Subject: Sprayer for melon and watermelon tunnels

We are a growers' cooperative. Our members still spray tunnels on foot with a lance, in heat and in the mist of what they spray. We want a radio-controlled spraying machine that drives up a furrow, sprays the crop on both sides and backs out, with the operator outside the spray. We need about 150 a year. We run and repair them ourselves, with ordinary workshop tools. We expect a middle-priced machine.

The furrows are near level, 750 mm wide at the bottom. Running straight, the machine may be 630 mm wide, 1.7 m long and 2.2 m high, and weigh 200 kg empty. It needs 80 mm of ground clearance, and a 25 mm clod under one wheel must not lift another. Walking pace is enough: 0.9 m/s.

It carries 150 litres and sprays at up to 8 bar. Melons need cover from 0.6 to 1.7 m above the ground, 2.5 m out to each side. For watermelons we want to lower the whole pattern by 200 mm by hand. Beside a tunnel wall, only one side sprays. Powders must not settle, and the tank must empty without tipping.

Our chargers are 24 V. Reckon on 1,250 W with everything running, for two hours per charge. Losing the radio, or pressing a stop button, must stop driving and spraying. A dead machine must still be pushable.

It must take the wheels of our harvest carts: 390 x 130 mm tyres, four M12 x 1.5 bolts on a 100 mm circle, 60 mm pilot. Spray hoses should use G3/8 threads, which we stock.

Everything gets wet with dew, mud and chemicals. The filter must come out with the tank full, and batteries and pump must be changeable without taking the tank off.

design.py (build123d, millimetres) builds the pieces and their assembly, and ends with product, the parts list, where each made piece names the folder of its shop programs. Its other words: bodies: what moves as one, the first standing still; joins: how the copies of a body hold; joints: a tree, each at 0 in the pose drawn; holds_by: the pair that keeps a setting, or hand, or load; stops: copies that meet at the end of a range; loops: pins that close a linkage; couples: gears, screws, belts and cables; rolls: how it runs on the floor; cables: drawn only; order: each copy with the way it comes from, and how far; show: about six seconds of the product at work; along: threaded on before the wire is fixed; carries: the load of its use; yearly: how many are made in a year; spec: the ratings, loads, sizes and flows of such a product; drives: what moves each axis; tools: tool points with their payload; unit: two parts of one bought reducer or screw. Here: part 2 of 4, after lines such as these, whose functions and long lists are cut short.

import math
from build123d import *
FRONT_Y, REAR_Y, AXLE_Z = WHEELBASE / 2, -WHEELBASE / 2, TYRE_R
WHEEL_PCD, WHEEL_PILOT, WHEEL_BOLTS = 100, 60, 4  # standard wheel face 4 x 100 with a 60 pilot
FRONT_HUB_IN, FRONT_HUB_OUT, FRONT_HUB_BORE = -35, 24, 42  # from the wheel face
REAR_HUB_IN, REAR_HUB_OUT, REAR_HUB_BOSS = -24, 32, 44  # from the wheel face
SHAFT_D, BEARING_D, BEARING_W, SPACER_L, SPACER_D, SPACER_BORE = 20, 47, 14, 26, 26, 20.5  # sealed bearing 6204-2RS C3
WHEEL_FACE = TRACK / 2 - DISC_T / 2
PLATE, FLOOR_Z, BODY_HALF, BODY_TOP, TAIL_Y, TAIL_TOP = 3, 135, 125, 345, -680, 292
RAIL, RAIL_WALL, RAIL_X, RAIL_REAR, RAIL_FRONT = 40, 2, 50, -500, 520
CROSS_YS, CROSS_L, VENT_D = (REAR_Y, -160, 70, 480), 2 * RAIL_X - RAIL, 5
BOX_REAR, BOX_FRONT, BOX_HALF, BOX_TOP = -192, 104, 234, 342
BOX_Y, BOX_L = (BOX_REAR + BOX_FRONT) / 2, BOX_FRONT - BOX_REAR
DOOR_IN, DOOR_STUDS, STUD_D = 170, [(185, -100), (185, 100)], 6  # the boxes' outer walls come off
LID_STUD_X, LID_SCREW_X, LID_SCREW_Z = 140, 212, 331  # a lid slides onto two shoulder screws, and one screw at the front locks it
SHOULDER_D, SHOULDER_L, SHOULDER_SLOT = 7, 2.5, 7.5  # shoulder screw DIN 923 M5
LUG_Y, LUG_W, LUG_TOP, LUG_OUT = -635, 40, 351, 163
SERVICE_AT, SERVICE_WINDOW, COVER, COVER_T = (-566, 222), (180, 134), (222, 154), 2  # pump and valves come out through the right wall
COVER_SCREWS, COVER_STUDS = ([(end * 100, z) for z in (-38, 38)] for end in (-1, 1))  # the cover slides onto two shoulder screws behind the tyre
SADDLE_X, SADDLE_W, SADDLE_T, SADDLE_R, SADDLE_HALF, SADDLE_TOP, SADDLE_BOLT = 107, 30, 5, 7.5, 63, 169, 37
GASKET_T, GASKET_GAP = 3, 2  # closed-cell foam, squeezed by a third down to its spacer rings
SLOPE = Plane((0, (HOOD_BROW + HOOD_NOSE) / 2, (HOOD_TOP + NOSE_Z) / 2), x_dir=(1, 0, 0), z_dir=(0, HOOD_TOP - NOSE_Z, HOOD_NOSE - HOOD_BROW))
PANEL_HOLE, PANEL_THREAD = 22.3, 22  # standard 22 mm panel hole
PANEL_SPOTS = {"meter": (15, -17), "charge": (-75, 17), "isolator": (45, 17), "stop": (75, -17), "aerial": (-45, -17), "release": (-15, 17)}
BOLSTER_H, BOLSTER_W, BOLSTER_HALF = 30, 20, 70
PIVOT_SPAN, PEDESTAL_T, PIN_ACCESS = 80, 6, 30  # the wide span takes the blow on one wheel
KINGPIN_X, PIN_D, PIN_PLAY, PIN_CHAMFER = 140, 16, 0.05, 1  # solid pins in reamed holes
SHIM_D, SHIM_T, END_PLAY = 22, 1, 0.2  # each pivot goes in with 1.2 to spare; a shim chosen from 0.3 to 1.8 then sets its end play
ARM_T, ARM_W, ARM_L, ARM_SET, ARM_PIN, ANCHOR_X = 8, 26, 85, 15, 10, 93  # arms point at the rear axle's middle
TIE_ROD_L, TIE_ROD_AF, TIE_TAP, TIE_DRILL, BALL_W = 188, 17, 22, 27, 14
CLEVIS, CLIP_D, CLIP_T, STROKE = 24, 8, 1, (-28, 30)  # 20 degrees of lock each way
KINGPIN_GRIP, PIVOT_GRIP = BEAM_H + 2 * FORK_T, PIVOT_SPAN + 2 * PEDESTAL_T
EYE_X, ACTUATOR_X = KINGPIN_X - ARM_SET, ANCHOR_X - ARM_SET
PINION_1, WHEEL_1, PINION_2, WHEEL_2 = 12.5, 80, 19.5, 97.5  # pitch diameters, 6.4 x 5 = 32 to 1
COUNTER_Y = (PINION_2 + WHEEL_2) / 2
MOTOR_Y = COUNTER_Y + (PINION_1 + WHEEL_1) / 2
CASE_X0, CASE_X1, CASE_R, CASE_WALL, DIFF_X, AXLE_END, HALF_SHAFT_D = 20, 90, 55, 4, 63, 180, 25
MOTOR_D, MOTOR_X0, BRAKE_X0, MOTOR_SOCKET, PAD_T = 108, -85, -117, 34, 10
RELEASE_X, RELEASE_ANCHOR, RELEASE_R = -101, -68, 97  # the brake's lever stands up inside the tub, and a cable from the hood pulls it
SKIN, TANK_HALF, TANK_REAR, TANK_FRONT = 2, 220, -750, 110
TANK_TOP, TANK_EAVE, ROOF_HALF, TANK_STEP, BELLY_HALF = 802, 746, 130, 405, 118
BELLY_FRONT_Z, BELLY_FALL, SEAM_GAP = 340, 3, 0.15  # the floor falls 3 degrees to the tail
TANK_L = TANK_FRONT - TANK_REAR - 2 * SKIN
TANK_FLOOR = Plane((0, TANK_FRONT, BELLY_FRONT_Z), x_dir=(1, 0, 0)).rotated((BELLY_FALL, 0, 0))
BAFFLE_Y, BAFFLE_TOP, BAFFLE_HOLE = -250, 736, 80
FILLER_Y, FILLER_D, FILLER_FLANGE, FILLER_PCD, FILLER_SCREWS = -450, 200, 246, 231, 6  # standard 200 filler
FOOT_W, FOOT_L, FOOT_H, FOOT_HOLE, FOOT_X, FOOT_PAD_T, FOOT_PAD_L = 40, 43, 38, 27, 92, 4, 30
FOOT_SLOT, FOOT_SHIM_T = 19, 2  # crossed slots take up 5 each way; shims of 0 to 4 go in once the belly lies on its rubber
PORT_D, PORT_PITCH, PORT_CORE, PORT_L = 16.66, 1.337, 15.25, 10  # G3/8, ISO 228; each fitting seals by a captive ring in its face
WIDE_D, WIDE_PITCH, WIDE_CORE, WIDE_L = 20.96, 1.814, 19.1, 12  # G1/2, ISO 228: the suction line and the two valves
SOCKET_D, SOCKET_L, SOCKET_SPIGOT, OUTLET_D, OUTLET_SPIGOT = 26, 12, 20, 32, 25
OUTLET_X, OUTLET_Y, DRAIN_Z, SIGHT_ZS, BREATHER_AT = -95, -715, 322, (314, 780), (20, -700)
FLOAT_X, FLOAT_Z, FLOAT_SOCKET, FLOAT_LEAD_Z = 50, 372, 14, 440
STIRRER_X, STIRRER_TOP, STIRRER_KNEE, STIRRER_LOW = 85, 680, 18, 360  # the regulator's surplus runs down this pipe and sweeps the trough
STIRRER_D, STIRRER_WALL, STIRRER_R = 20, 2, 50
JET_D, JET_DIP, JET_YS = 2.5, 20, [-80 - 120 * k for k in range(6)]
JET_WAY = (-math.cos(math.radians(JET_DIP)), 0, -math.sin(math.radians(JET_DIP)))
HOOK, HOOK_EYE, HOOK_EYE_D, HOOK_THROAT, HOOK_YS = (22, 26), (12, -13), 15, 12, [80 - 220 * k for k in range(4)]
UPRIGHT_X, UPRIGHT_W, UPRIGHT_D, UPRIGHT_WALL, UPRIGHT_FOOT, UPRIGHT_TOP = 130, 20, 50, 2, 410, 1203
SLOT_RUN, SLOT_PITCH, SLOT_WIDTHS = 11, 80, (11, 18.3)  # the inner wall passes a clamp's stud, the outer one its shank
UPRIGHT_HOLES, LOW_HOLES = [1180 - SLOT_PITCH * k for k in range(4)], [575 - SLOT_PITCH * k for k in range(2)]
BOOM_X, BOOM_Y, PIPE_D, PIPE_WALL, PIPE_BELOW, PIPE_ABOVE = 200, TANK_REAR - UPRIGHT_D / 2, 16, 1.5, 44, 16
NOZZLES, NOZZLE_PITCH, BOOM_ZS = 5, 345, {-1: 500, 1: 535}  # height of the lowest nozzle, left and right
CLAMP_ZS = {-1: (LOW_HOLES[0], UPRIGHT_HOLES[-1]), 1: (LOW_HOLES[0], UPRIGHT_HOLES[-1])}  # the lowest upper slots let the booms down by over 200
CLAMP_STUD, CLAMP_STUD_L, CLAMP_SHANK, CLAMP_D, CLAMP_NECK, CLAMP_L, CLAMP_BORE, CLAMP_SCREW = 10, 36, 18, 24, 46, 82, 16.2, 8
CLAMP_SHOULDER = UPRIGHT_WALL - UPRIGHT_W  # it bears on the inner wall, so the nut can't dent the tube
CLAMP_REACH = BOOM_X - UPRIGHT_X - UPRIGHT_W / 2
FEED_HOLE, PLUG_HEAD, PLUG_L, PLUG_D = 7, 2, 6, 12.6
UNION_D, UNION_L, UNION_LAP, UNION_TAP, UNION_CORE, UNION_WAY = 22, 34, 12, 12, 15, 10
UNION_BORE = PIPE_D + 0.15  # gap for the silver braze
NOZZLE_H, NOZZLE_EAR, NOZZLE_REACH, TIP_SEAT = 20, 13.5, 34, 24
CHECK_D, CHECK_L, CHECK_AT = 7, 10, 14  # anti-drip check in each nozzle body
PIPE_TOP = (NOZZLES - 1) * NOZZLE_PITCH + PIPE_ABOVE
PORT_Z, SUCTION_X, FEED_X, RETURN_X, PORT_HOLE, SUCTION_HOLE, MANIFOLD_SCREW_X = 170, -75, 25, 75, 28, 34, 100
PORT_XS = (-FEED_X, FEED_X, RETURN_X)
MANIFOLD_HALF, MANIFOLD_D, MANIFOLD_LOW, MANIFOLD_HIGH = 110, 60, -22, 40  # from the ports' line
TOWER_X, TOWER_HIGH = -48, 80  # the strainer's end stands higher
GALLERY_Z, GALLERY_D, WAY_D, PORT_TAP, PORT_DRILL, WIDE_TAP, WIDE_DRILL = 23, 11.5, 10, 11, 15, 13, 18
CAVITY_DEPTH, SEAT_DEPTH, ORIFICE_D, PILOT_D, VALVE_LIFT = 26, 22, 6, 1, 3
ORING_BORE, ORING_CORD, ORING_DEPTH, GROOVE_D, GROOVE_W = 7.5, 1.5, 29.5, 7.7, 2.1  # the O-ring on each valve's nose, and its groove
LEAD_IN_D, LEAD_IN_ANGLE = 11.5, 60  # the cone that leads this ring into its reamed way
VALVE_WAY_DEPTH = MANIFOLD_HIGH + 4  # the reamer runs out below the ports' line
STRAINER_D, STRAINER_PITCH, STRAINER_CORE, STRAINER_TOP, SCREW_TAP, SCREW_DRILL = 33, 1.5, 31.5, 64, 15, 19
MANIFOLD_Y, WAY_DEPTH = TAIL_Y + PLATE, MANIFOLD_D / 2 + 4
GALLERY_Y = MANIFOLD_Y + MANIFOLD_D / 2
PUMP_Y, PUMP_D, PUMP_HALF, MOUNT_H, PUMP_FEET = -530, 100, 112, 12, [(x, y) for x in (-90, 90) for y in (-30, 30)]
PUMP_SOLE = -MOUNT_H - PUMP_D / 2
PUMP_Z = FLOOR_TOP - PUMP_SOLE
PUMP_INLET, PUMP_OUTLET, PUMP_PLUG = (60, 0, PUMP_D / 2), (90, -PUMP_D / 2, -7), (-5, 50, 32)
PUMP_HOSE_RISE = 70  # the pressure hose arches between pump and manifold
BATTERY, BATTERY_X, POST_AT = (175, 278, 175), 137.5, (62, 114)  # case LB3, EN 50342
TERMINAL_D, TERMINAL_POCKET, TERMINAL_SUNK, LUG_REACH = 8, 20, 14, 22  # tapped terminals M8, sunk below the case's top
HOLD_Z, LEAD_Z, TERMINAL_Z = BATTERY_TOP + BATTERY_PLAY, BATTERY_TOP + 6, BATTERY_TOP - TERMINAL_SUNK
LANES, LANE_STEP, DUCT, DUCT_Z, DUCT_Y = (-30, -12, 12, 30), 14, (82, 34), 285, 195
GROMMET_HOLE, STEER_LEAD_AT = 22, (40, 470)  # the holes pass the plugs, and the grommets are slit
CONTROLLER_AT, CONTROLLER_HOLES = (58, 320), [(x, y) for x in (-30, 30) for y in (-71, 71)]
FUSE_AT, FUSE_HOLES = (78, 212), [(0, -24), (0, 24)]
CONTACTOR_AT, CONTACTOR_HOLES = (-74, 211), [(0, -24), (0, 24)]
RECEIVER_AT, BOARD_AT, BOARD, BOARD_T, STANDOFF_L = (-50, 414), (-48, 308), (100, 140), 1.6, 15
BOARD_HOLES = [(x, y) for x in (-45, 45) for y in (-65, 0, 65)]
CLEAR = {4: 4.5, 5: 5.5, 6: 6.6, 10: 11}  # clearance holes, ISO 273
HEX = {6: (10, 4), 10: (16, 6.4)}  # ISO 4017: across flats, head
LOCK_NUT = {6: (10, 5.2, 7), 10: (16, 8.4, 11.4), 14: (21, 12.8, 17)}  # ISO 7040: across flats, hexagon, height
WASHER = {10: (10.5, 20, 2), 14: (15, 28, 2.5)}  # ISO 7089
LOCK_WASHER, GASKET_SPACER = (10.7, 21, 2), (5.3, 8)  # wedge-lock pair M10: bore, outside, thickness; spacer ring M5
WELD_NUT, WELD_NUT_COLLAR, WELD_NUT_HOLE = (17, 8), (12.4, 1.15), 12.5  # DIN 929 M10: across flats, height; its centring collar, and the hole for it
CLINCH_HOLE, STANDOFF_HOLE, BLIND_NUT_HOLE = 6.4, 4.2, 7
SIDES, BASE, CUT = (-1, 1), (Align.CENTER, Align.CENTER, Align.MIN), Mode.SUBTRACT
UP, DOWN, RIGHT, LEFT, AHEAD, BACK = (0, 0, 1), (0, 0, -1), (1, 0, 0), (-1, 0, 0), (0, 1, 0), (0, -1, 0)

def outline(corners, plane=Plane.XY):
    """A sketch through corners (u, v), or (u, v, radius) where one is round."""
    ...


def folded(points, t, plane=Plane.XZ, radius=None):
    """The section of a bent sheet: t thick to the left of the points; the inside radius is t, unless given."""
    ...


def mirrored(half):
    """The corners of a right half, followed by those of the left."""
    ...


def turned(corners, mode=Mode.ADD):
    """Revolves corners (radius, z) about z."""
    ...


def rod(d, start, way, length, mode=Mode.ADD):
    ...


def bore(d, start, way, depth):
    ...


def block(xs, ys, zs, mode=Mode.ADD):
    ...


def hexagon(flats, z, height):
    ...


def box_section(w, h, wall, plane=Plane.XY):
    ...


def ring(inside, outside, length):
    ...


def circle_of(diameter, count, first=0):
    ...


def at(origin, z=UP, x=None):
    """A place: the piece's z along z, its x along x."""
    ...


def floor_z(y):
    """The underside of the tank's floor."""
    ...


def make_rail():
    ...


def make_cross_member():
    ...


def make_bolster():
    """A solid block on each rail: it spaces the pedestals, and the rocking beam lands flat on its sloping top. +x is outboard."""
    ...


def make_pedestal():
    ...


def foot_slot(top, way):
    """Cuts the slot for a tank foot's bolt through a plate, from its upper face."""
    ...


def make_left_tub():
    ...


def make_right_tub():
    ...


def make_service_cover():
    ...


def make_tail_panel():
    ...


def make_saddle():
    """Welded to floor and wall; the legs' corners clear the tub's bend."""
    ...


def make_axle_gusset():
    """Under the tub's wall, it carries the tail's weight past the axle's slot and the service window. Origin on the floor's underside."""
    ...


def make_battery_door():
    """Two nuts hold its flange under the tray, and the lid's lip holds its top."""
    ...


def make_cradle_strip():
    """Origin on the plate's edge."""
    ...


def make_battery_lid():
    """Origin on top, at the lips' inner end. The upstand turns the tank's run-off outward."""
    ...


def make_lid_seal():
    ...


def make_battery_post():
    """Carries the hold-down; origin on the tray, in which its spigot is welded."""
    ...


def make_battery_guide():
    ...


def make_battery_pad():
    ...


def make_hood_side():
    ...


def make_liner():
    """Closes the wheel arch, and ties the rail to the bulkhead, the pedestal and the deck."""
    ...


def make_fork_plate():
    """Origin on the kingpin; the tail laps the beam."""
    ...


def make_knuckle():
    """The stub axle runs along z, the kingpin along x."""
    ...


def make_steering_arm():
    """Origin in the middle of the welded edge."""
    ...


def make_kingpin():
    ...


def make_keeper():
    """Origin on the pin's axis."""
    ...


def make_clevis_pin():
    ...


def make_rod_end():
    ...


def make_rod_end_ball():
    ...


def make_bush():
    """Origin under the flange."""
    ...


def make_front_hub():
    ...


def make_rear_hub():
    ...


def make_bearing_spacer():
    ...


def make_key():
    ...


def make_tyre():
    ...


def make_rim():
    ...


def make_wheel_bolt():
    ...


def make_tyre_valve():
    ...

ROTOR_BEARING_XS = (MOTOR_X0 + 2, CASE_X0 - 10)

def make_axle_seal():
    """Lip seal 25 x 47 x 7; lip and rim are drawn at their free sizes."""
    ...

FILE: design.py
def make_motor_stator():
    """Housing with its magnets, the terminal box with two keyed sockets, and the anchor of the brake's cable."""
    lead_z = DUCT_Z - LANE_STEP / 2 - AXLE_Z
    with BuildPart() as part:
        rod(MOTOR_D, (MOTOR_X0, 0, 0), RIGHT, CASE_X0 - MOTOR_X0)
        block((LANES[0] - 12, CASE_X0), (-22, 22), (40, lead_z + 8))
        block((LANES[0] - 8, LANES[1] + 8), (22, MOTOR_SOCKET), (lead_z - 7, lead_z + 7))
        rod(14, (LANES[2], 0, lead_z), AHEAD, MOTOR_SOCKET)
        block((RELEASE_ANCHOR - 4, RELEASE_ANCHOR), (-10, 10), (40, RELEASE_R + 8))
        bore(76, (MOTOR_X0 + 10, 0, 0), RIGHT, CASE_X0 - MOTOR_X0 - 20)
        bore(28, (MOTOR_X0 + 2, 0, 0), RIGHT, CASE_X0 - MOTOR_X0 - 4)
        bore(14, (MOTOR_X0, 0, 0), RIGHT, CASE_X0 - MOTOR_X0)
        bore(35, (CASE_X0, COUNTER_Y - MOTOR_Y, 0), LEFT, 7.5)
    return part.part


def make_motor_rotor():
    with BuildPart() as part:
        rod(11.96, (0, 0, BRAKE_X0 + 6), UP, CASE_X0 + 20 - BRAKE_X0 - 6)
        rod(75, (0, 0, MOTOR_X0 + 16), UP, CASE_X0 - MOTOR_X0 - 32)
        rod(16, (0, 0, ROTOR_BEARING_XS[0] + 8.2), UP, ROTOR_BEARING_XS[1] - ROTOR_BEARING_XS[0] - 8.4)
        rod(PINION_1 - 0.4, (0, 0, CASE_X0 + 5), UP, 15)
        rod(60, (0, 0, MOTOR_X0 - 8), UP, 5)  # brake disc
        rod(20, (0, 0, BRAKE_X0 + 6), UP, 4)  # magnet ring of the Hall sensor
    return part.part


def make_motor_brake():
    with BuildPart() as part:
        turned([(0, BRAKE_X0), (37, BRAKE_X0), (40, BRAKE_X0 + 3), (40, MOTOR_X0), (32, MOTOR_X0), (32, MOTOR_X0 - 8.3), (11, MOTOR_X0 - 8.3),
                (11, BRAKE_X0 + 4), (0, BRAKE_X0 + 4)])
        rod(8, (0, 38, RELEASE_X), AHEAD, RELEASE_R + 6 - 38)  # release lever
        block((-10, 10), (36, 54), (BRAKE_X0 + 3, RELEASE_X - 4.5))  # interlock switch, open while the lever is pulled
    return part.part


# ================================================================ tank
def make_tank_shell():
    with BuildPart() as part:
        half = [(TANK_HALF, TANK_STEP + SKIN), (TANK_HALF, TANK_EAVE), (ROOF_HALF, TANK_TOP)]
        extrude(folded(mirrored(half), SKIN, Plane.XZ.offset(-TANK_REAR - SKIN)), TANK_L, dir=AHEAD)
        with BuildSketch(Plane.XY.offset(TANK_TOP)):
            with Locations((0, FILLER_Y)):
                Circle(FILLER_D / 2)
                with Locations(circle_of(FILLER_PCD, FILLER_SCREWS)):
                    Circle(BLIND_NUT_HOLE / 2)
            with Locations(BREATHER_AT):
                Circle(SOCKET_SPIGOT / 2 + 0.1)
        extrude(amount=-SKIN, mode=CUT)
    return part.part


def make_tank_belly():
    """The trough between the wheels, and the ledges over them."""
    rear, front, joint = TANK_REAR + SKIN + SEAM_GAP, TANK_FRONT - SKIN - SEAM_GAP, TANK_STEP - 10
    with BuildPart() as part:
        section = Plane(TANK_FLOOR.origin + TANK_FLOOR.y_dir * 20, x_dir=RIGHT, z_dir=-TANK_FLOOR.y_dir)
        extrude(folded(mirrored([(-BELLY_HALF, 120), (-BELLY_HALF, 0)]), SKIN, section), TANK_L + 40, dir=section.z_dir)
        block((-TANK_HALF, TANK_HALF), (rear, front), (0, joint), Mode.INTERSECT)
        for side in SIDES:
            ledge = [(side * BELLY_HALF, joint), (side * BELLY_HALF, TANK_STEP), (side * TANK_HALF, TANK_STEP)][::side]
            extrude(folded(ledge, SKIN, Plane.XZ.offset(-rear)), front - rear, dir=AHEAD)
        bore(OUTLET_SPIGOT + 0.2, (OUTLET_X, OUTLET_Y, floor_z(OUTLET_Y)), TANK_FLOOR.z_dir, SKIN)
        bore(SOCKET_SPIGOT + 0.2, (-BELLY_HALF, OUTLET_Y, DRAIN_Z), RIGHT, SKIN)
    return part.part


def tank_end(y, holes):
    half = [(BELLY_HALF, floor_z(y), 2 * SKIN), (BELLY_HALF, TANK_STEP, SKIN), (TANK_HALF, TANK_STEP), (TANK_HALF, TANK_EAVE, 2 * SKIN), (ROOF_HALF, TANK_TOP, 2 * SKIN)]
    with BuildPart() as part:
        extrude(outline(mirrored(half), Plane.XZ), SKIN, dir=AHEAD)
        for x, z in holes:
            bore(SOCKET_SPIGOT + 0.2, (x, 0, z), AHEAD, SKIN)
    return part.part


def make_tank_front():
    return tank_end(TANK_FRONT - SKIN, [(FLOAT_X, FLOAT_Z), (STIRRER_X, STIRRER_TOP)])


def make_tank_rear():
    return tank_end(TANK_REAR, [(0, z) for z in SIGHT_ZS])


def make_baffle():
    """Stands on the ledges and ties the side walls; the trough stays open under it."""
    half, foot = TANK_HALF - SKIN, TANK_STEP + SKIN
    with BuildPart() as part:
        with BuildSketch(Plane.XZ):
            Polygon(*mirrored([(half - 12, foot), (half, foot + 12), (half, BAFFLE_TOP)]), align=None)
            with Locations((0, (foot + BAFFLE_TOP) / 2)), GridLocations(130, 150, 3, 2):
                Circle(BAFFLE_HOLE / 2, mode=CUT)
        extrude(amount=SKIN)
    return part.part


def weld_socket(outside, spigot, port):
    """Origin on the sheet's outer face."""
    with BuildPart() as part:
        turned([(0, -SKIN), (spigot / 2, -SKIN), (spigot / 2, 0), (outside / 2, 0), (outside / 2, SOCKET_L - 0.5), (outside / 2 - 0.5, SOCKET_L), (0, SOCKET_L)])
        Hole(port / 2)
    return part.part


def make_tank_socket():
    return weld_socket(SOCKET_D, SOCKET_SPIGOT, PORT_D)


def make_outlet_socket():
    return weld_socket(OUTLET_D, OUTLET_SPIGOT, WIDE_D)


def make_stirrer_pipe():
    """From the regulator's socket to the rear wall, which closes it; the jets cross the trough."""
    start = (0, TANK_FRONT - SKIN, STIRRER_TOP)
    with BuildPart() as part:
        with BuildLine():
            FilletPolyline(start, (0, STIRRER_KNEE, STIRRER_TOP), (0, STIRRER_KNEE, STIRRER_LOW), (0, TANK_REAR + SKIN, STIRRER_LOW), radius=STIRRER_R)
        with BuildSketch(Plane(start, z_dir=BACK)):
            Circle(STIRRER_D / 2)
            Circle(STIRRER_D / 2 - STIRRER_WALL, mode=CUT)
        sweep()
        for y in JET_YS:
            bore(JET_D, (0, y, STIRRER_LOW), JET_WAY, STIRRER_D)
    return part.part


def make_hose_hook():
    """Origin in the corner of the tank's wall and ledge; the return hose is pushed in through its throat."""
    w, h = HOOK
    with BuildPart() as part:
        with BuildSketch():
            add(outline([(0, -h), (w, -h, 3), (w, 0), (PLATE, 0), (0, -PLATE)]))
            with Locations(HOOK_EYE):
                Circle(HOOK_EYE_D / 2, mode=CUT)
                Rectangle(w, HOOK_THROAT, align=(Align.MIN, Align.CENTER), mode=CUT)
        extrude(amount=PLATE)
    return part.part


def make_tank_foot():
    with BuildPart() as part:
        extrude(folded([(0, FOOT_H), (0, 0), (FOOT_L, 0)], PLATE), FOOT_W / 2, both=True)
        foot_slot((FOOT_HOLE, 0, PLATE), RIGHT)
    return part.part


def make_foot_pad():
    with BuildPart() as part:
        with BuildSketch():
            RectangleRounded(FOOT_PAD_L, FOOT_W, 3)
            Circle(CLEAR[10] / 2, mode=CUT)
        extrude(amount=FOOT_PAD_T)
    return part.part


def make_foot_shim():
    with BuildPart() as part:
        with BuildSketch():
            RectangleRounded(FOOT_PAD_L, FOOT_W, 3)
            with Locations((0, FOOT_W / 2)):
                SlotCenterToCenter(FOOT_W, CLEAR[10], rotation=90, mode=CUT)
        extrude(amount=FOOT_SHIM_T)
    return part.part


def make_filler_gasket():
    with BuildPart() as part:
        with BuildSketch():
            Circle(FILLER_FLANGE / 2)
            Circle(FILLER_D / 2, mode=CUT)
            with Locations(circle_of(FILLER_PCD, FILLER_SCREWS)):
                Circle(GASKET_SPACER[1] / 2, mode=CUT)
        extrude(amount=GASKET_T)
    return part.part


def make_filler_ring():
    r = FILLER_D / 2
    with BuildPart() as part:
        turned([(r - 6, 0), (FILLER_FLANGE / 2, 0), (FILLER_FLANGE / 2, 4), (r + 6, 4), (r + 6, 20), (r, 20), (r, 4), (r - 6, 4)])
        with Locations(circle_of(FILLER_PCD, FILLER_SCREWS)):
            Hole(CLEAR[5] / 2)
    return part.part


def make_filler_basket():
    r = FILLER_D / 2
    with BuildPart() as part:
        turned([(0, -140), (r - 20, -140), (r - 6.5, 0), (r - 0.5, 0), (r - 0.5, 2), (r - 8.3, 2), (r - 21.8, -138), (0, -138)])
        with Locations((0, 0, -139)), GridLocations(12, 1, 9, 1):
            Box(3, 110, 2, mode=CUT)
    return part.part


def make_filler_lid():
    r = FILLER_D / 2
    with BuildPart() as part:
        turned([(r - 14, -14), (r, -14), (r, 0), (r + 8, 0), (r + 8, 4, 3), (16, 4), (16, 9, 2), (1.5, 9), (1.5, 0), (r - 14, 0)])
        with Locations((0, 0, 4)), PolarLocations(60, 4):
            Box(70, 6, 8, align=BASE)
    return part.part


# ================================================================ booms
def make_upright():
    """Origin at the foot; +x is outboard."""
    with BuildPart() as part:
        extrude(box_section(UPRIGHT_W, UPRIGHT_D, UPRIGHT_WALL), UPRIGHT_TOP - UPRIGHT_FOOT)
        for side, width in zip(SIDES, SLOT_WIDTHS):
            with BuildSketch(Plane.YZ):
                with Locations([(0, z - UPRIGHT_FOOT) for z in UPRIGHT_HOLES + LOW_HOLES]):
                    SlotCenterToCenter(SLOT_RUN, width, rotation=90)
            extrude(amount=side * UPRIGHT_W, mode=CUT)
    return part.part


def make_boom_pipe():
    """Origin at the lowest nozzle."""
    with BuildPart() as part:
        with BuildSketch(Plane.XY.offset(-PIPE_BELOW)):
            Circle(PIPE_D / 2)
            Circle(PIPE_D / 2 - PIPE_WALL, mode=CUT)
        extrude(amount=PIPE_BELOW + PIPE_TOP)
        for k in range(NOZZLES):
            bore(FEED_HOLE, (0, 0, k * NOZZLE_PITCH), BACK, PIPE_D)
    return part.part


def make_boom_plug():
    with BuildPart() as part:
        turned([(0, -PLUG_L), (PLUG_D / 2 - 0.5, -PLUG_L), (PLUG_D / 2, 0.5 - PLUG_L), (PLUG_D / 2, 0), (PIPE_D / 2, 0), (PIPE_D / 2, PLUG_HEAD), (0, PLUG_HEAD)])
    return part.part


def make_boom_union():
    """Origin on the face that the hose's fitting seats on."""
    outer = UNION_D / 2
    with BuildPart() as part:
        turned([(0, 0), (outer - 0.5, 0), (outer, 0.5), (outer, UNION_L - 1), (outer - 1, UNION_L), (0, UNION_L)])
        bore(UNION_BORE, (0, 0, UNION_L), DOWN, UNION_LAP)
        bore(PORT_D, (0, 0, 0), UP, UNION_TAP)
        bore(PORT_CORE, (0, 0, 0), UP, UNION_CORE)
        Hole(UNION_WAY / 2)
    return part.part


def make_boom_clamp():
    """Origin on the upright's outer face; the pipe passes along x."""
    shank, head, stud = CLAMP_SHANK / 2, CLAMP_D / 2, CLAMP_STUD / 2
    with BuildPart() as part:
        turned([(0, -CLAMP_STUD_L), (stud - 1.2, -CLAMP_STUD_L), (stud, 1.2 - CLAMP_STUD_L), (stud, CLAMP_SHOULDER), (shank, CLAMP_SHOULDER),
                (shank, CLAMP_NECK - head + shank), (head, CLAMP_NECK), (head, CLAMP_L - 1), (head - 1, CLAMP_L), (0, CLAMP_L)])
        bore(CLAMP_BORE, (-CLAMP_D, 0, CLAMP_REACH), RIGHT, 2 * CLAMP_D)
        bore(CLAMP_SCREW, (0, 0, CLAMP_L), DOWN, CLAMP_L - CLAMP_REACH)
    return part.part


def make_wing_screw():
    with BuildPart() as part:
        turned([(0, -20), (4, -20), (4, 0), (7, 0), (6, 9), (0, 9)])
        extrude(outline(mirrored([(5, 1), (18, 10, 4), (15, 19, 4), (4, 8)]), Plane.XZ), 1.5, both=True)
    return part.part


def make_nozzle_body():
    """Saddle and spindle; the spindle's one port looks outboard, along -x."""
    half = NOZZLE_H / 2
    with BuildPart() as part:
        extrude(outline(mirrored([(19, -0.5), (19, -13, 3), (10, -16)]), Plane.XY.offset(-half)), NOZZLE_H, dir=UP)
        rod(NOZZLE_H - 1, (0, -12, 0), BACK, NOZZLE_REACH - 26)
        Hole(PIPE_D / 2)
        rod(FEED_HOLE - 0.2, (0, -6, 0), BACK, 6)
        rod(12, (0, -20, 0), BACK, NOZZLE_REACH - 6)
        rod(18, (0, -NOZZLE_REACH - 14, 0), BACK, 4)
        bore(4, (0, 0, 0), BACK, NOZZLE_REACH + 3)
        bore(4, (0, -NOZZLE_REACH, 0), LEFT, 7)
        bore(CHECK_D, (0, -CHECK_AT, 0), BACK, CHECK_L)
        for side in SIDES:
            bore(4, (side * NOZZLE_EAR, 0, 0), BACK, 12)
    return part.part


def make_nozzle_check():
    """Holds the column in the pipe until the pump lifts it; drawn shut, without its spring"""
    with BuildPart() as part:
        rod(CHECK_D, (0, -CHECK_AT, 0), BACK, CHECK_L)
    return part.part


def make_nozzle_strap():
    with BuildPart() as part:
        extrude(outline(mirrored([(19, 0.5), (19, 11, 3)]), Plane.XY.offset(-NOZZLE_H / 2)), NOZZLE_H, dir=UP)
        Hole(PIPE_D / 2)
        for side in SIDES:
            bore(CLEAR[4], (side * NOZZLE_EAR, 0, 0), AHEAD, 11)
    return part.part


def make_nozzle_head():
    """Turns on the spindle; its two outlets are G1/4."""
    with BuildPart() as part:
        Cylinder(12, 27.8, rotation=(90, 0, 0))
        fillet(part.edges().filter_by(GeomType.CIRCLE), 2)
        Cylinder(13.16 / 2, 2 * TIP_SEAT)
        bore(12.06, (0, -14, 0), AHEAD, 28)
        Hole(2)
    return part.part


def make_nozzle_tip():
    with BuildPart() as part:
        hexagon(16, -9, 11)
        turned([(0, 2), (6, 2), (4, 7), (0, 7)])
        bore(13.16, (0, 0, 0), DOWN, 9)
        bore(4, (0, 0, 0), UP, 5)
        Hole(0.6)
    return part.part


def tube_cap(w, h, wall):
    with BuildPart() as part:
        with BuildSketch():
            RectangleRounded(w, h, 2 * wall)
        extrude(amount=2)
        with BuildSketch():
            RectangleRounded(w - 2 * wall + 0.08, h - 2 * wall + 0.08, wall)
            RectangleRounded(w - 4 * wall, h - 4 * wall, 1, mode=CUT)
        extrude(amount=-8)
    return part.part


# ================================================================ liquid
def make_manifold():
    """Origin on the rear face, on the line of the four ports. The strainer's tower and the pressure side don't meet."""
    middle = MANIFOLD_D / 2

    def port(mouth, way, depth, d=WAY_D):
        bore(PORT_D, mouth, way, PORT_TAP)
        bore(PORT_CORE, mouth, way, PORT_DRILL)
        bore(d, mouth, way, depth)

    def wide_port(mouth, way, depth=WIDE_DRILL):
        bore(WIDE_D, mouth, way, WIDE_TAP)
        bore(WIDE_CORE, mouth, way, depth)

    with BuildPart() as part:
        block((-MANIFOLD_HALF, MANIFOLD_HALF), (0, MANIFOLD_D), (MANIFOLD_LOW, MANIFOLD_HIGH))
        block((-MANIFOLD_HALF, TOWER_X), (0, MANIFOLD_D), (MANIFOLD_HIGH, TOWER_HIGH))
        # suction: in at the rear, up through the strainer, out at the top
        wide_port((SUCTION_X, 0, 0), AHEAD)
        wide_port((SUCTION_X, middle, TOWER_HIGH), DOWN)
        bore(STRAINER_D, (SUCTION_X, middle, MANIFOLD_LOW), UP, PORT_TAP)
        bore(STRAINER_CORE, (SUCTION_X, middle, MANIFOLD_LOW), UP, STRAINER_TOP - MANIFOLD_LOW)
        # pressure: in at the front, along the gallery, down through two valves to the booms, and always open to the regulator
        port((-FEED_X, MANIFOLD_D, GALLERY_Z), BACK, middle)
        port((MANIFOLD_HALF, middle, GALLERY_Z), LEFT, MANIFOLD_HALF + FEED_X, GALLERY_D)
        port((RETURN_X, middle, MANIFOLD_HIGH), DOWN, MANIFOLD_HIGH)
        for x in PORT_XS:
            port((x, 0, 0), AHEAD, WAY_DEPTH)
        for side in SIDES:
            wide_port((side * FEED_X, middle, MANIFOLD_HIGH), DOWN, CAVITY_DEPTH)
            with Locations((side * FEED_X, middle, MANIFOLD_HIGH - CAVITY_DEPTH)):
                CounterSinkHole(WAY_D / 2, LEAD_IN_D / 2, VALVE_WAY_DEPTH - CAVITY_DEPTH, LEAD_IN_ANGLE)
            bore(6, (side * MANIFOLD_SCREW_X, 0, 0), AHEAD, SCREW_TAP)
            bore(5, (side * MANIFOLD_SCREW_X, 0, 0), AHEAD, SCREW_DRILL)
    return part.part


def port_stud(flats=22, height=8, d=PORT_D, length=PORT_L):
    """The thread and hexagon of a fitting that seats on z = 0."""
    rod(d, (0, 0, 0), DOWN, length)
    hexagon(flats, 0, height)


ADAPTER_HEX, TAIL_L, TAIL_WAY, SUCTION_WAY, COCK_WAY = 8, 26, 8, 11, 13
ELBOW_Z, ELBOW_L, SIGHT_ELBOW_L, SUCTION_ELBOW_Z, SUCTION_ELBOW_L = 15, 37, 22, 18, 42


def adapter(d, length, flats, way):
    """Male at both ends; the outer one takes a hose's swivel nut."""
    with BuildPart() as part:
        port_stud(flats, ADAPTER_HEX, d, length)
        rod(d, (0, 0, ADAPTER_HEX), UP, length)
        Hole(way / 2)
    return part.part


def hose_tail(d, ferrule, way):
    """Origin on the nose that the swivel nut draws its collar against."""
    collar, neck = d / 2 - 1, way / 2 + 2
    with BuildPart() as part:
        turned([(0, 0), (collar, 0), (collar, 2), (neck, 2), (neck, 7), (ferrule / 2, 7), (ferrule / 2, TAIL_L), (0, TAIL_L)])
        Hole(way / 2)
    return part.part


def swivel_nut(d, length, flats, way):
    with BuildPart() as part:
        hexagon(flats, 1 - length, length + 4)
        bore(d, (0, 0, 2), DOWN, length + 1)
        Hole(way / 2 + 2.1)
    return part.part


def make_port_plug():
    with BuildPart() as part:
        port_stud(22, 6)
    return part.part


def elbow(size, ferrule, reach, way, height=ELBOW_Z, stud=(20, 5)):
    with BuildPart() as part:
        port_stud(*stud)
        block((-size / 2, size / 2), (-size / 2, size / 2), (stud[1], height + size / 2))
        fillet(part.edges().group_by(Axis.Z)[-1], 3)
        rod(ferrule, (0, 0, height), RIGHT, reach)
        bore(way, (0, 0, height + way / 2 + 1), DOWN, 40)
        bore(way - 0.5, (0, 0, height), RIGHT, reach)
    return part.part


def make_hose_elbow():
    return elbow(19, 17, ELBOW_L, 9)


def make_sight_elbow():
    return elbow(14, 12, SIGHT_ELBOW_L, 6)


def make_suction_elbow():
    return elbow(24, 20, SUCTION_ELBOW_L, 12, SUCTION_ELBOW_Z, (27, 6, WIDE_D, WIDE_L))


def make_breather():
    with BuildPart() as part:
        port_stud(20, 5)
        turned([(0, 5), (6, 5), (6, 9), (13, 9), (13, 15, 3), (0, 15)])
        bore(6, (0, 0, 9), DOWN, 20)
        bore(3, (-8, 0, 7), RIGHT, 16)
    return part.part


def make_float_switch():
    with BuildPart() as part:
        port_stud(20, 8)
        rod(12, (0, 0, 8), UP, FLOAT_SOCKET - 8)
        rod(10, (0, 0, -PORT_L), DOWN, 20)
        rod(14, (0, 0, -PORT_L - 20), DOWN, 36)
    return part.part


COCK_Z, COCK_PLUG, COCK_STEM = 25, 18, 20


def make_drain_cock():
    """Flow along z; the stem points along -y, the shut lever along x."""
    with BuildPart() as part:
        port_stud()
        turned([(0, 8), (11, 8), (14, 13), (14, 37), (11, 42), (11, 60), (9, 60), (9, 68), (12, 68), (12, 80, 2), (0, 80)])
        hexagon(24, 44, 10)
        rod(16, (0, 0, COCK_Z), BACK, COCK_STEM - 0.2)
        block((10, 14), (0, -COCK_STEM - 3), (COCK_Z - 10, COCK_Z - 7))  # stops of the lever
        block((-10, -7), (0, -COCK_STEM - 3), (COCK_Z + 8, COCK_Z + 12))
        with Locations((0, 0, COCK_Z)):
            Sphere(COCK_PLUG / 2 + 0.03, mode=CUT)
        bore(8.06, (0, 0, COCK_Z), BACK, COCK_STEM)
        Hole(5)
    return part.part


def make_drain_lever():
    with BuildPart() as part:
        Sphere(COCK_PLUG / 2)
        rod(8, (0, 0, 0), BACK, COCK_STEM)
        with BuildSketch(Plane.XZ.offset(COCK_STEM)):
            with Locations((30, 0)):
                SlotCenterToCenter(60, 14)
        extrude(amount=3)
        bore(10, (-10, 0, 0), RIGHT, 20)
    return part.part


SHUT_OFF_Z, SHUT_OFF_BALL, SHUT_OFF_NOSE, SHUT_OFF_STEM = 24, 22, 32, 28


def make_suction_cock():
    """Angle valve under the tank: in along z, out along x, the stem opposite the inlet. Shut, it lets the strainer out of a full machine."""
    ball, lever = (0, 0, SHUT_OFF_Z), SHUT_OFF_Z + SHUT_OFF_STEM
    with BuildPart() as part:
        port_stud(27, 7, WIDE_D, WIDE_L)
        turned([(0, 7), (13, 7), (16, 11), (16, 37), (13, 41), (13, lever - 0.2), (0, lever - 0.2)])
        rod(WIDE_D, ball, RIGHT, SHUT_OFF_NOSE)
        block((7, 11), (-10, -7), (lever - 5, lever + 3))  # stops of the lever
        block((-10, -7), (7, 11), (lever - 5, lever + 3))
        with Locations(ball):
            Sphere(SHUT_OFF_BALL / 2 + 0.03, mode=CUT)
        bore(8.06, ball, UP, SHUT_OFF_STEM)
        bore(COCK_WAY, ball, DOWN, SHUT_OFF_Z + WIDE_L)
        bore(COCK_WAY, ball, RIGHT, SHUT_OFF_NOSE)
    return part.part


def make_suction_lever():
    """Open, it points along the hose."""
    with BuildPart() as part:
        Sphere(SHUT_OFF_BALL / 2)
        rod(8, (0, 0, 0), UP, SHUT_OFF_STEM)
        with BuildSketch(Plane.XY.offset(SHUT_OFF_STEM)):
            with Locations((25, 0)):
                SlotCenterToCenter(50, 14)
        extrude(amount=3)
        Sphere(COCK_WAY / 2 + 0.5, mode=CUT)
        for way in (DOWN, RIGHT):
            bore(COCK_WAY, (0, 0, 0), way, SHUT_OFF_BALL)
    return part.part


def make_valve_coil():
    """Coil and cartridge: the cage has two windows and its own lipped seat, and an O-ring seals its nose in the way to the boom."""
    with BuildPart() as part:
        port_stud(27, 7, WIDE_D, PORT_L)
        rod(32, (0, 0, 7), UP, 40)
        hexagon(14, 47, 6)
        block((-11, 11), (12, 30), (22, 44))
        rod(12, (0, 0, 0), DOWN, CAVITY_DEPTH - 0.3)
        rod(WAY_D - 0.05, (0, 0, 0), DOWN, CAVITY_DEPTH + 6)
        add(Pos(0, 0, -ORING_DEPTH - GROOVE_W / 2) * ring(GROOVE_D, WAY_D, GROOVE_W), mode=CUT)
        bore(9.1, (0, 0, 7 + VALVE_LIFT), DOWN, 8 + VALVE_LIFT + SEAT_DEPTH)
        bore(6, (-7, 0, 2 - SEAT_DEPTH), RIGHT, 14)
        rod(ORIFICE_D + 1.5, (0, 0, -SEAT_DEPTH), DOWN, 1.5)
        bore(ORIFICE_D, (0, 0, 0), DOWN, CAVITY_DEPTH + 6)
    return part.part


def make_valve_o_ring():
    """Drawn at its free size."""
    with BuildPart() as part:
        Torus((ORING_BORE + ORING_CORD) / 2, ORING_CORD / 2)
    return part.part


def make_valve_plunger():
    """The coil only lifts a needle off the pilot hole, and the line's pressure then lifts the poppet; the two are drawn as one"""
    with BuildPart() as part:
        rod(9, (0, 0, 7), DOWN, 7 + SEAT_DEPTH)
        bore(PILOT_D, (0, 0, -SEAT_DEPTH), UP, 10)
    return part.part


REGULATOR_Z, REGULATOR_HALF, REGULATOR_NOSE = 21, 16, 28

def make_regulator():
    """On the tank's front, within reach of the stop button. The line comes in along x, the gauge stands opposite, and the surplus leaves by the stud."""
    with BuildPart() as part:
        port_stud(22, 7)
        block((-REGULATOR_HALF, REGULATOR_HALF), (-13, 13), (7, 35))
        rod(PORT_D, (0, 0, REGULATOR_Z), RIGHT, REGULATOR_NOSE)
        turned([(0, 35), (11, 35), (11, 60), (5, 60), (5, 66), (20, 66), (20, 84, 3), (0, 84)])
        with Locations((0, 0, 66)), PolarLocations(23, 8):
            Cylinder(5, 18, align=BASE, mode=CUT)
        bore(WAY_D, (REGULATOR_NOSE, 0, REGULATOR_Z), LEFT, REGULATOR_NOSE + REGULATOR_HALF)
        bore(PORT_D, (-REGULATOR_HALF, 0, REGULATOR_Z), RIGHT, PORT_TAP)
        bore(WAY_D, (0, 0, -PORT_L), UP, PORT_L + 11)
    return part.part


def make_gauge():
    """The dial looks along x."""
    with BuildPart() as part:
        port_stud(19, 16)
        rod(50, (-13, 0, 37), RIGHT, 26)
        bore(44, (13, 0, 37), LEFT, 2)
        bore(3, (0, 0, 14), DOWN, 14 + PORT_L)
    return part.part


def make_strainer():
    """A plug with a slotted screen; its collar parts the dirty side from the clean."""
    top = STRAINER_TOP - MANIFOLD_LOW - 2
    with BuildPart() as part:
        rod(40, (0, 0, 0), UP, 3)
        hexagon(27, 3, 7)
        rod(STRAINER_D, (0, 0, 0), DOWN, PORT_L)
        rod(25, (0, 0, 0), DOWN, top)
        rod(STRAINER_CORE - 0.1, (0, 0, 3 - top), DOWN, 3)
        bore(22, (0, 0, -PORT_L), DOWN, top)
        with Locations((0, 0, -46)), PolarLocations(11.5, 8):
            Box(4, 7, 64, mode=CUT)
    return part.part


def make_pump():
    """Diaphragm head on the right, behind the service cover; motor on the left, with a keyed socket; four tapped rubber feet. Origin on the axis."""
    r = PUMP_D / 2
    with BuildPart() as part:
        with BuildSketch(Plane.YZ.offset(20)):
            RectangleRounded(PUMP_D, PUMP_D, 22)
        extrude(amount=PUMP_HALF - 20)
        rod(PUMP_D - 10, (20, 0, 0), LEFT, PUMP_HALF + 20)
        block((-102, 102), (-42, 42), (-r, 3 - r))
        block((-90, 20), (-20, 20), (-r, 0))
        block((PUMP_PLUG[0] - 14, PUMP_PLUG[0] + 14), (0, PUMP_PLUG[1]), (PUMP_PLUG[2] - 9, PUMP_PLUG[2] + 9))
        bore(WIDE_D, PUMP_INLET, DOWN, WIDE_TAP)
        bore(COCK_WAY, PUMP_INLET, DOWN, 30)
        bore(PORT_D, PUMP_OUTLET, AHEAD, PORT_TAP)
        bore(WAY_D, PUMP_OUTLET, AHEAD, 30)
        for x, y in PUMP_FEET:
            rod(22, (x, y, PUMP_SOLE), UP, MOUNT_H)
            bore(6, (x, y, PUMP_SOLE), UP, MOUNT_H - 1)
    return part.part


# ================================================================ electrics
def make_battery():
    w, length, h = BATTERY
    with BuildPart() as part:
        with BuildSketch():
            RectangleRounded(w, length, 6)
        extrude(amount=h)
        for end in SIDES:
            block((POST_AT[0] - 28, w), (end * (POST_AT[1] - 28), end * length), (h - TERMINAL_POCKET, h), CUT)
            terminal = (POST_AT[0], end * POST_AT[1], h - TERMINAL_SUNK)
            rod(20, terminal, DOWN, TERMINAL_POCKET)
            bore(TERMINAL_D, terminal, DOWN, 13)
    return part.part


CONTROLLER_STUDS = {name: (x, -45, 56) for name, x in (("M1", -30), ("M2", -10), ("B-", 10), ("B+", 30))}
CONTROLLER_PLUGS = {"command": (-22, 35, 50), "brake": (22, 35, 50)}
FUSE_WAYS, FUSE_TAB = (-14, 0, 14), (13, 36)
CONTACTOR_STUDS, COIL_PLUG, AUXILIARY_PLUG = [(x, 0, 66) for x in (-11, 11)], (0, 12, 58), (0, -12, 58)


def studs(places, foot):
    for x, y, z in places:
        rod(10, (x, y, foot), UP, z + 5 - foot)


def make_motor_controller():
    with BuildPart() as part:
        block((-42, 42), (-78, 78), (0, 4))
        with BuildSketch():
            RectangleRounded(84, 126, 5)
        extrude(amount=42)
        studs(CONTROLLER_STUDS.values(), 42)
        for x, y, z in CONTROLLER_PLUGS.values():
            block((x - 11, x + 11), (y - 6, y + 6), (42, z))
        with Locations(CONTROLLER_HOLES):
            Hole(CLEAR[5] / 2)
    return part.part


def make_terminal_lug():
    """Origin on the terminal; lug and bolt are inside the boot, and the lead leaves along -x, over the case."""
    with BuildPart() as part:
        turned([(0, -10), (TERMINAL_D / 2, -10), (TERMINAL_D / 2, 0), (12, 0), (12, 29, 2), (0, 29)])
        rod(12, (0, 0, LEAD_Z - TERMINAL_Z), LEFT, LUG_REACH)
    return part.part


def make_main_fuse():
    """A cube fuse under the lug of the positive terminal."""
    with BuildPart() as part:
        add(make_terminal_lug())
        Box(26, 26, 12, align=BASE)
    return part.part


def make_fuse_block():
    with BuildPart() as part:
        block((-8, 8), (-29, 29), (0, 4))
        block((-22, 22), (-17, 17), (0, 28))
        for x in FUSE_WAYS:
            block((x - 2.5, x + 2.5), (-8, 8), (28, 35))
            for end in SIDES:
                block((x - 4, x + 4), (end * FUSE_TAB[0] - 3, end * FUSE_TAB[0] + 3), (28, FUSE_TAB[1]))
        with Locations(FUSE_HOLES):
            Hole(CLEAR[5] / 2)
    return part.part


def make_contactor():
    with BuildPart() as part:
        block((-10, 10), (-30, 30), (0, 4))
        with BuildSketch():
            RectangleRounded(40, 35, 6)
        extrude(amount=52)
        studs(CONTACTOR_STUDS, 52)
        for x, y, z in (COIL_PLUG, AUXILIARY_PLUG):
            block((x - 5, x + 5), (y - 4, y + 4), (52, z))
        with Locations(CONTACTOR_HOLES):
            Hole(CLEAR[5] / 2)
    return part.part


def make_receiver():
    with BuildPart() as part:
        Box(60, 36, 20, align=BASE)
        fillet(part.edges().filter_by(Axis.Z), 4)
    return part.part


def make_control_board():
    with BuildPart() as part:
        with BuildSketch():
            Rectangle(*BOARD)
            with Locations(BOARD_HOLES):
                Circle(3.2 / 2, mode=CUT)
        extrude(amount=BOARD_T)
    return part.part


PANEL_NECK = 14


def panel_unit(head, depth):
    """A unit for a 22 mm hole: the corners of its head, and how far it reaches behind the panel's face."""
    with BuildPart() as part:
        turned([(0, -depth), (9.5, -depth), (9.5, -PANEL_NECK), (PANEL_THREAD / 2, -PANEL_NECK), (PANEL_THREAD / 2, 0), *head])
    return part.part


def make_isolator():
    with BuildPart() as part:
        add(panel_unit([(16, 0), (16, 6), (8, 8), (0, 8)], 44))
        block((-18, 18), (-3, 3), (8, 22))
    return part.part


def make_release_handle():
    """Pulled and given a quarter turn, it keeps the brake off while the machine is pushed; drawn home, as one piece"""
    with BuildPart() as part:
        add(panel_unit([(14, 0), (14, 4), (4, 4), (4, 30), (0, 30)], 50))
        rod(12, (-22, 0, 32), RIGHT, 44)
    return part.part


def grommet(w, h, radius, holes, d):
    """For a cut-out w by h in the 3 mm plate that lies on z = 0; each hole is slit to the rim, so that a lead goes in with its plugs on."""
    with BuildPart() as part:
        for z, grow, height in ((-2, 2, 2), (0, 0, PLATE), (PLATE, 2, 2)):
            with BuildSketch(Plane.XY.offset(z)):
                Circle(radius + grow / 2) if w == h else RectangleRounded(w + grow, h + grow, radius + grow / 2)
            extrude(amount=height)
        with Locations(holes):
            Hole(d / 2)
        for x, y in holes:
            block((x - 0.1, x + 0.1), (y, math.copysign(h, y)), (-2, PLATE + 2), CUT)
    return part.part


# ================================================================ standard parts
def hex_bolt(d, length):
    with BuildPart() as part:
        hexagon(HEX[d][0], 0, HEX[d][1])
        rod(d, (0, 0, 0), DOWN, length)
    return part.part


def round_screw(d, length, head, height, dome):
    with BuildPart() as part:
        turned([(0, -length), (d / 2, -length), (d / 2, 0), (head / 2, 0), (head / 2, height, dome), (0, height)])
    return part.part


def nut(d, flats, height, collar=0):
    with BuildPart() as part:
        hexagon(flats, 0, height)
        if collar:
            rod(0.9 * flats, (0, 0, 0), UP, collar)
        Hole(d / 2)
    return part.part


def make_saddle_nut():
    collar, height = WELD_NUT_COLLAR
    with BuildPart() as part:
        add(nut(10, *WELD_NUT))
        add(Pos(0, 0, -height) * ring(10, collar, height))
    return part.part


def make_shoulder_screw():
    with BuildPart() as part:
        turned([(0, -7), (2.5, -7), (2.5, 0), (SHOULDER_D / 2, 0), (SHOULDER_D / 2, SHOULDER_L), (5.5, SHOULDER_L), (5.5, SHOULDER_L + 2.7, 0.6), (0, SHOULDER_L + 2.7)])
        block((-6, 6), (-0.6, 0.6), (SHOULDER_L + 1.4, SHOULDER_L + 2.7), CUT)
    return part.part


def make_clinch_nut():
    with BuildPart() as part:
        turned([(2.5, -0.9), (CLINCH_HOLE / 2, -0.9), (CLINCH_HOLE / 2, 0), (4.35, 0), (4.35, 2), (2.5, 2)])
    return part.part


def make_blind_nut():
    """Welded all round under the tank's roof, so that its hole is tight."""
    with BuildPart() as part:
        turned([(2.5, -0.9), (BLIND_NUT_HOLE / 2 - 0.1, -0.9), (BLIND_NUT_HOLE / 2 - 0.1, 0), (6.5, 0), (6.5, 2), (4, 2), (4, 9), (0, 9), (0, 7), (2.5, 7)])
    return part.part


def make_door_stud():
    with BuildPart() as part:
        rod(STUD_D, (0, 0, 0), UP, 15)
    return part.part


def make_clip():
    with BuildPart() as part:
        add(ring(CLIP_D, 16, CLIP_T))
        block((0, 8), (-3.4, 3.4), (0, CLIP_T), CUT)
    return part.part


# ================================================================ places
def wheel_at(side, y, out=0):
    """A wheel face, or a plane further out; z points outboard."""
    return at((side * (WHEEL_FACE + out), y, AXLE_Z), (side, 0, 0), AHEAD if y > 0 else DOWN)


def on_axle(x, y=0):
    return at((x, REAR_Y + y, AXLE_Z), RIGHT)


def boom_at(side, z=0):
    return Pos(side * BOOM_X, BOOM_Y, BOOM_ZS[side] + z)


def clamp_at(side, z, out=0):
    return at((side * (UPRIGHT_X + UPRIGHT_W / 2 + out), BOOM_Y, z), (side, 0, 0), UP)


def spot(place, point=(0, 0, 0)):
    return tuple((place * Pos(point)).position)


WHEELS = [(side, y) for y in (FRONT_Y, REAR_Y) for side in SIDES]
WHEEL_HOLES = [wheel_at(side, y) * Pos(hole) for side, y in WHEELS for hole in circle_of(WHEEL_PCD, WHEEL_BOLTS, 45)]
STATIONS = [(side, k) for side in SIDES for k in range(NOZZLES)]
NOZZLE_PLACES = [boom_at(side, k * NOZZLE_PITCH) * Rot(0, 90 + 90 * side, 0) for side, k in STATIONS]
HEAD_PLACES = [place * Pos(0, -NOZZLE_REACH, 0) * Rot(0, 90 * (k == NOZZLES - 1), 0) for place, (side, k) in zip(NOZZLE_PLACES, STATIONS)]
CLAMPS = [(side, z) for side in SIDES for z in CLAMP_ZS[side]]
OUTLET = at((OUTLET_X, OUTLET_Y, floor_z(OUTLET_Y)), tuple(-TANK_FLOOR.z_dir), tuple(-TANK_FLOOR.y_dir))
SOCKETS = [at((STIRRER_X, TANK_FRONT, STIRRER_TOP), AHEAD, DOWN), at((-BELLY_HALF, OUTLET_Y, DRAIN_Z), LEFT, UP), at((0, TANK_REAR, SIGHT_ZS[0]), BACK, UP),
           at((0, TANK_REAR, SIGHT_ZS[1]), BACK, DOWN), at((*BREATHER_AT, TANK_TOP)), at((FLOAT_X, TANK_FRONT, FLOAT_Z), AHEAD)]
SUCTION, RETURN, DRAIN, SIGHT_LOW, SIGHT_HIGH, BREATHER, FLOAT = (place * Pos(0, 0, SOCKET_L) for place in (OUTLET, *SOCKETS))
FOOT_Z = LUG_TOP + FOOT_PAD_T + FOOT_SHIM_T
FEET = [*(at((side * BELLY_HALF, LUG_Y, FOOT_Z), UP, (side, 0, 0)) for side in SIDES), *(at((side * FOOT_X, TANK_FRONT, FOOT_Z), UP, AHEAD) for side in SIDES)]
OVER_FEET, UNDER_FEET = ([place * at((FOOT_HOLE, 0, z), way) for place in FEET] for z, way in ((PLATE, UP), (LUG_TOP - PLATE - FOOT_Z, DOWN)))
SADDLE_HOLES = [(side * SADDLE_X, REAR_Y + end * SADDLE_BOLT) for side in SIDES for end in SIDES]
FILLER_HOLES = [(x, FILLER_Y + y) for x, y in circle_of(FILLER_PCD, FILLER_SCREWS)]
PANEL_FACE = SLOPE.location * Pos(0, 0, GASKET_GAP + PLATE)
PANEL_UNITS = [PANEL_FACE * Pos(point) for point in PANEL_SPOTS.values()]
METER, CHARGE, ISOLATOR, STOP, AERIAL, RELEASE = PANEL_UNITS
*TERMINALS, MAIN_FUSE = (at((side * (BATTERY_X + POST_AT[0]), BOX_Y + end * POST_AT[1], TERMINAL_Z), UP, (side, 0, 0)) for end in SIDES for side in SIDES)
STUD_PLACES = [(side * x, BOX_Y + y) for side in SIDES for x, y in DOOR_STUDS]
LID_HOLES = [at((side * LID_SCREW_X, BOX_FRONT, LID_SCREW_Z), AHEAD) for side in SIDES]
LID_STUDS = [at((side * LID_STUD_X, BOX_Y + end * BOX_L / 2, LID_SCREW_Z), (0, end, 0)) for end in SIDES for side in SIDES]
SERVICE = at((BODY_HALF, *SERVICE_AT), RIGHT)
MANIFOLD, PUMP = Pos(0, MANIFOLD_Y, PORT_Z), Pos(0, PUMP_Y, PUMP_Z)
SUCTION_ELBOWS = [at((SUCTION_X, GALLERY_Y, PORT_Z + TOWER_HIGH), UP, AHEAD), PUMP * at(PUMP_INLET, UP, LEFT)]
PUMP_ELBOWS = [place * Rot(0, 0, -PUMP_HOSE_RISE) for place in (MANIFOLD * at((-FEED_X, MANIFOLD_D, GALLERY_Z), AHEAD), PUMP * at(PUMP_OUTLET, BACK, LEFT))]
ACTUATOR = Pos(ACTUATOR_X, FRONT_Y + ARM_L, AXLE_Z) * Rot(0, 0, 180)
EYES = [(side * EYE_X, FRONT_Y - ARM_L, AXLE_Z + (ARM_T + BALL_W) / 2) for side in SIDES]
PIN_HEADS = [*(at((side * KINGPIN_X, FRONT_Y, AXLE_Z + KINGPIN_GRIP / 2), UP, (-side, 0, 0)) for side in SIDES), at((0, FRONT_Y + PIVOT_GRIP / 2, AXLE_Z), AHEAD, UP)]
CLEVIS_XS, UNION_Z = (ACTUATOR_X, -EYE_X), UNION_LAP - PIPE_BELOW - UNION_L
ADAPTERS = [*(at((x, MANIFOLD_Y, PORT_Z), BACK) for x in PORT_XS), *(boom_at(side, UNION_Z) * Rot(180, 0, 0) for side in SIDES)]
TAILS = [*(place * Pos(0, 0, ADAPTER_HEX + PORT_L) for place in ADAPTERS), RETURN * at((REGULATOR_NOSE, 0, REGULATOR_Z), RIGHT)]
SUCTION_ADAPTER = at((SUCTION_X, MANIFOLD_Y, PORT_Z), BACK)
SUCTION_TAILS = [SUCTION_ADAPTER * Pos(0, 0, ADAPTER_HEX + WIDE_L), SUCTION * at((SHUT_OFF_NOSE, 0, SHUT_OFF_Z), RIGHT)]

if __name__ == "__main__":
    rail, cross_member, pedestal, saddle, hood_side = make_rail(), make_cross_member(), make_pedestal(), make_saddle(), make_hood_side()
    battery_lid, battery, fork_plate, knuckle, arm, bush = make_battery_lid(), make_battery(), make_fork_plate(), make_knuckle(), make_steering_arm(), make_bush()
    liner, battery_post, cradle_strip, bolster, gusset = make_liner(), make_battery_post(), make_cradle_strip(), make_bolster(), make_axle_gusset()
    battery_guide, battery_pad, lid_seal, lug = make_battery_guide(), make_battery_pad(), make_lid_seal(), make_terminal_lug()
    keeper, pivot_shim, foot_shim, hook, check = make_keeper(), ring(PIN_D + 0.1, SHIM_D, SHIM_T), make_foot_shim(), make_hose_hook(), make_nozzle_check()
    kingpin, clevis_pin, clip, rod_end, ball = make_kingpin(), make_clevis_pin(), make_clip(), make_rod_end(), make_rod_end_ball()
    front_hub, rear_hub, spacer, key, tyre, rim, tyre_valve = make_front_hub(), make_rear_hub(), make_bearing_spacer(), make_key(), make_tyre(), make_rim(), make_tyre_valve()
    socket, foot, pad, upright, pipe, plug, union = make_tank_socket(), make_tank_foot(), make_foot_pad(), make_upright(), make_boom_pipe(), make_boom_plug(), make_boom_union()
    clamp, wing_screw, nozzle, strap, head, tip = make_boom_clamp(), make_wing_screw(), make_nozzle_body(), make_nozzle_strap(), make_nozzle_head(), make_nozzle_tip()
    hose_elbow, suction_elbow, sight_elbow, coil, plunger = make_hose_elbow(), make_suction_elbow(), make_sight_elbow(), make_valve_coil(), make_valve_plunger()
    port_adapter, tail, tail_nut = adapter(PORT_D, PORT_L, 22, WAY_D), hose_tail(PORT_D, 18, TAIL_WAY), swivel_nut(PORT_D, PORT_L, 22, TAIL_WAY)
    suction_adapter, suction_tail, suction_nut = adapter(WIDE_D, WIDE_L, 27, COCK_WAY), hose_tail(WIDE_D, 21, SUCTION_WAY), swivel_nut(WIDE_D, WIDE_L, 27, SUCTION_WAY)
    rail_cap, upright_cap, clinch_nut = tube_cap(RAIL, RAIL, RAIL_WALL), tube_cap(UPRIGHT_W, UPRIGHT_D, UPRIGHT_WALL), make_clinch_nut()
    inner_ring, outer_ring = ring(SHAFT_D, 28.6, BEARING_W), ring(29.2, BEARING_D, BEARING_W)
    axle_bearing, small_bearing, seal = ring(HALF_SHAFT_D, BEARING_D, 12), ring(12, 28, 8), make_axle_seal()
    port_plug, standoff, o_ring = make_port_plug(), ring(3, STANDOFF_HOLE, STANDOFF_L), make_valve_o_ring()
    duct = grommet(*DUCT, 8, [(x, k * LANE_STEP / 2) for x in LANES for k in SIDES], 8.4)
    eyelet = grommet(GROMMET_HOLE, GROMMET_HOLE, GROMMET_HOLE / 2, [(0, 0)], 6.4)
    washer = {d: ring(*WASHER[d]) for d in WASHER}
    lock_nut = {d: nut(d, *LOCK_NUT[d]) for d in LOCK_NUT}
    weld_nut, thin_nut, panel_nut = make_saddle_nut(), nut(10, 16, 5), nut(PANEL_THREAD, 27, 5)
    wheel_bolt, mount_bolt, long_bolt, shoulder_screw = make_wheel_bolt(), hex_bolt(10, 25), hex_bolt(10, 35), make_shoulder_screw()
    battery_bolt, pump_bolt, keeper_screw, stud = hex_bolt(6, 16), hex_bolt(6, 12), hex_bolt(6, 10), make_door_stud()
    lock_washer, gasket_spacer, blind_nut, door = ring(*LOCK_WASHER), ring(*GASKET_SPACER, GASKET_GAP), make_blind_nut(), make_battery_door()
    lid_screw, cover_screw, long_screw = (round_screw(5, length, 9.5, 2.75, 2.4) for length in (8, 10, 12))
    manifold_screw, strap_screw, board_screw = round_screw(6, 16, 10.5, 3.3, 2.9), round_screw(4, 20, 7, 4, 0.4), round_screw(3, 6, 5.6, 2.4, 1.2)
    bearing_zs = (FRONT_HUB_IN, FRONT_HUB_IN + BEARING_W + SPACER_L)
    nut_zs = {FRONT_Y: bearing_zs[1] + BEARING_W, REAR_Y: REAR_HUB_OUT}

    assembly = Compound(children=[
        # chassis
        *[at((side * RAIL_X, RAIL_REAR, FLOOR_Z - RAIL / 2), AHEAD) * rail for side in SIDES],  # Rail
        *[at((0, y, FLOOR_Z - RAIL / 2), RIGHT, DOWN) * cross_member for y in CROSS_YS],  # Cross member
        *[at((side * RAIL_X, RAIL_REAR, FLOOR_Z - RAIL / 2), BACK) * rail_cap for side in SIDES],  # Rail cap
        *[at((side * (BOLSTER_HALF - BOLSTER_W / 2), FRONT_Y, FLOOR_Z), UP, (side, 0, 0)) * bolster for side in SIDES],  # Bolster
        *[at((0, FRONT_Y + end * PIVOT_SPAN / 2, AXLE_Z), (0, end, 0), (-end, 0, 0)) * pedestal for end in SIDES],  # Pedestal
        Pos(0, REAR_Y, 0) * make_left_tub(),  # Left tub-1
        Pos(0, REAR_Y, 0) * make_right_tub(),  # Right tub-1
        SERVICE * make_service_cover(),  # Service cover-1
        *[SERVICE * at((y, z, -PLATE), DOWN) * clinch_nut for y, z in COVER_SCREWS],  # Cover nut
        *[SERVICE * Pos(y, z, COVER_T) * cover_screw for y, z in COVER_SCREWS],  # Cover screw
        *[place * shoulder_screw for place in (*LID_STUDS, *(SERVICE * Pos(stud_at) for stud_at in COVER_STUDS))],  # Shoulder screw
        Pos(0, TAIL_Y, 0) * make_tail_panel(),  # Tail panel-1
        *[Pos(side * SADDLE_X, REAR_Y, SADDLE_TOP) * saddle for side in SIDES],  # Saddle
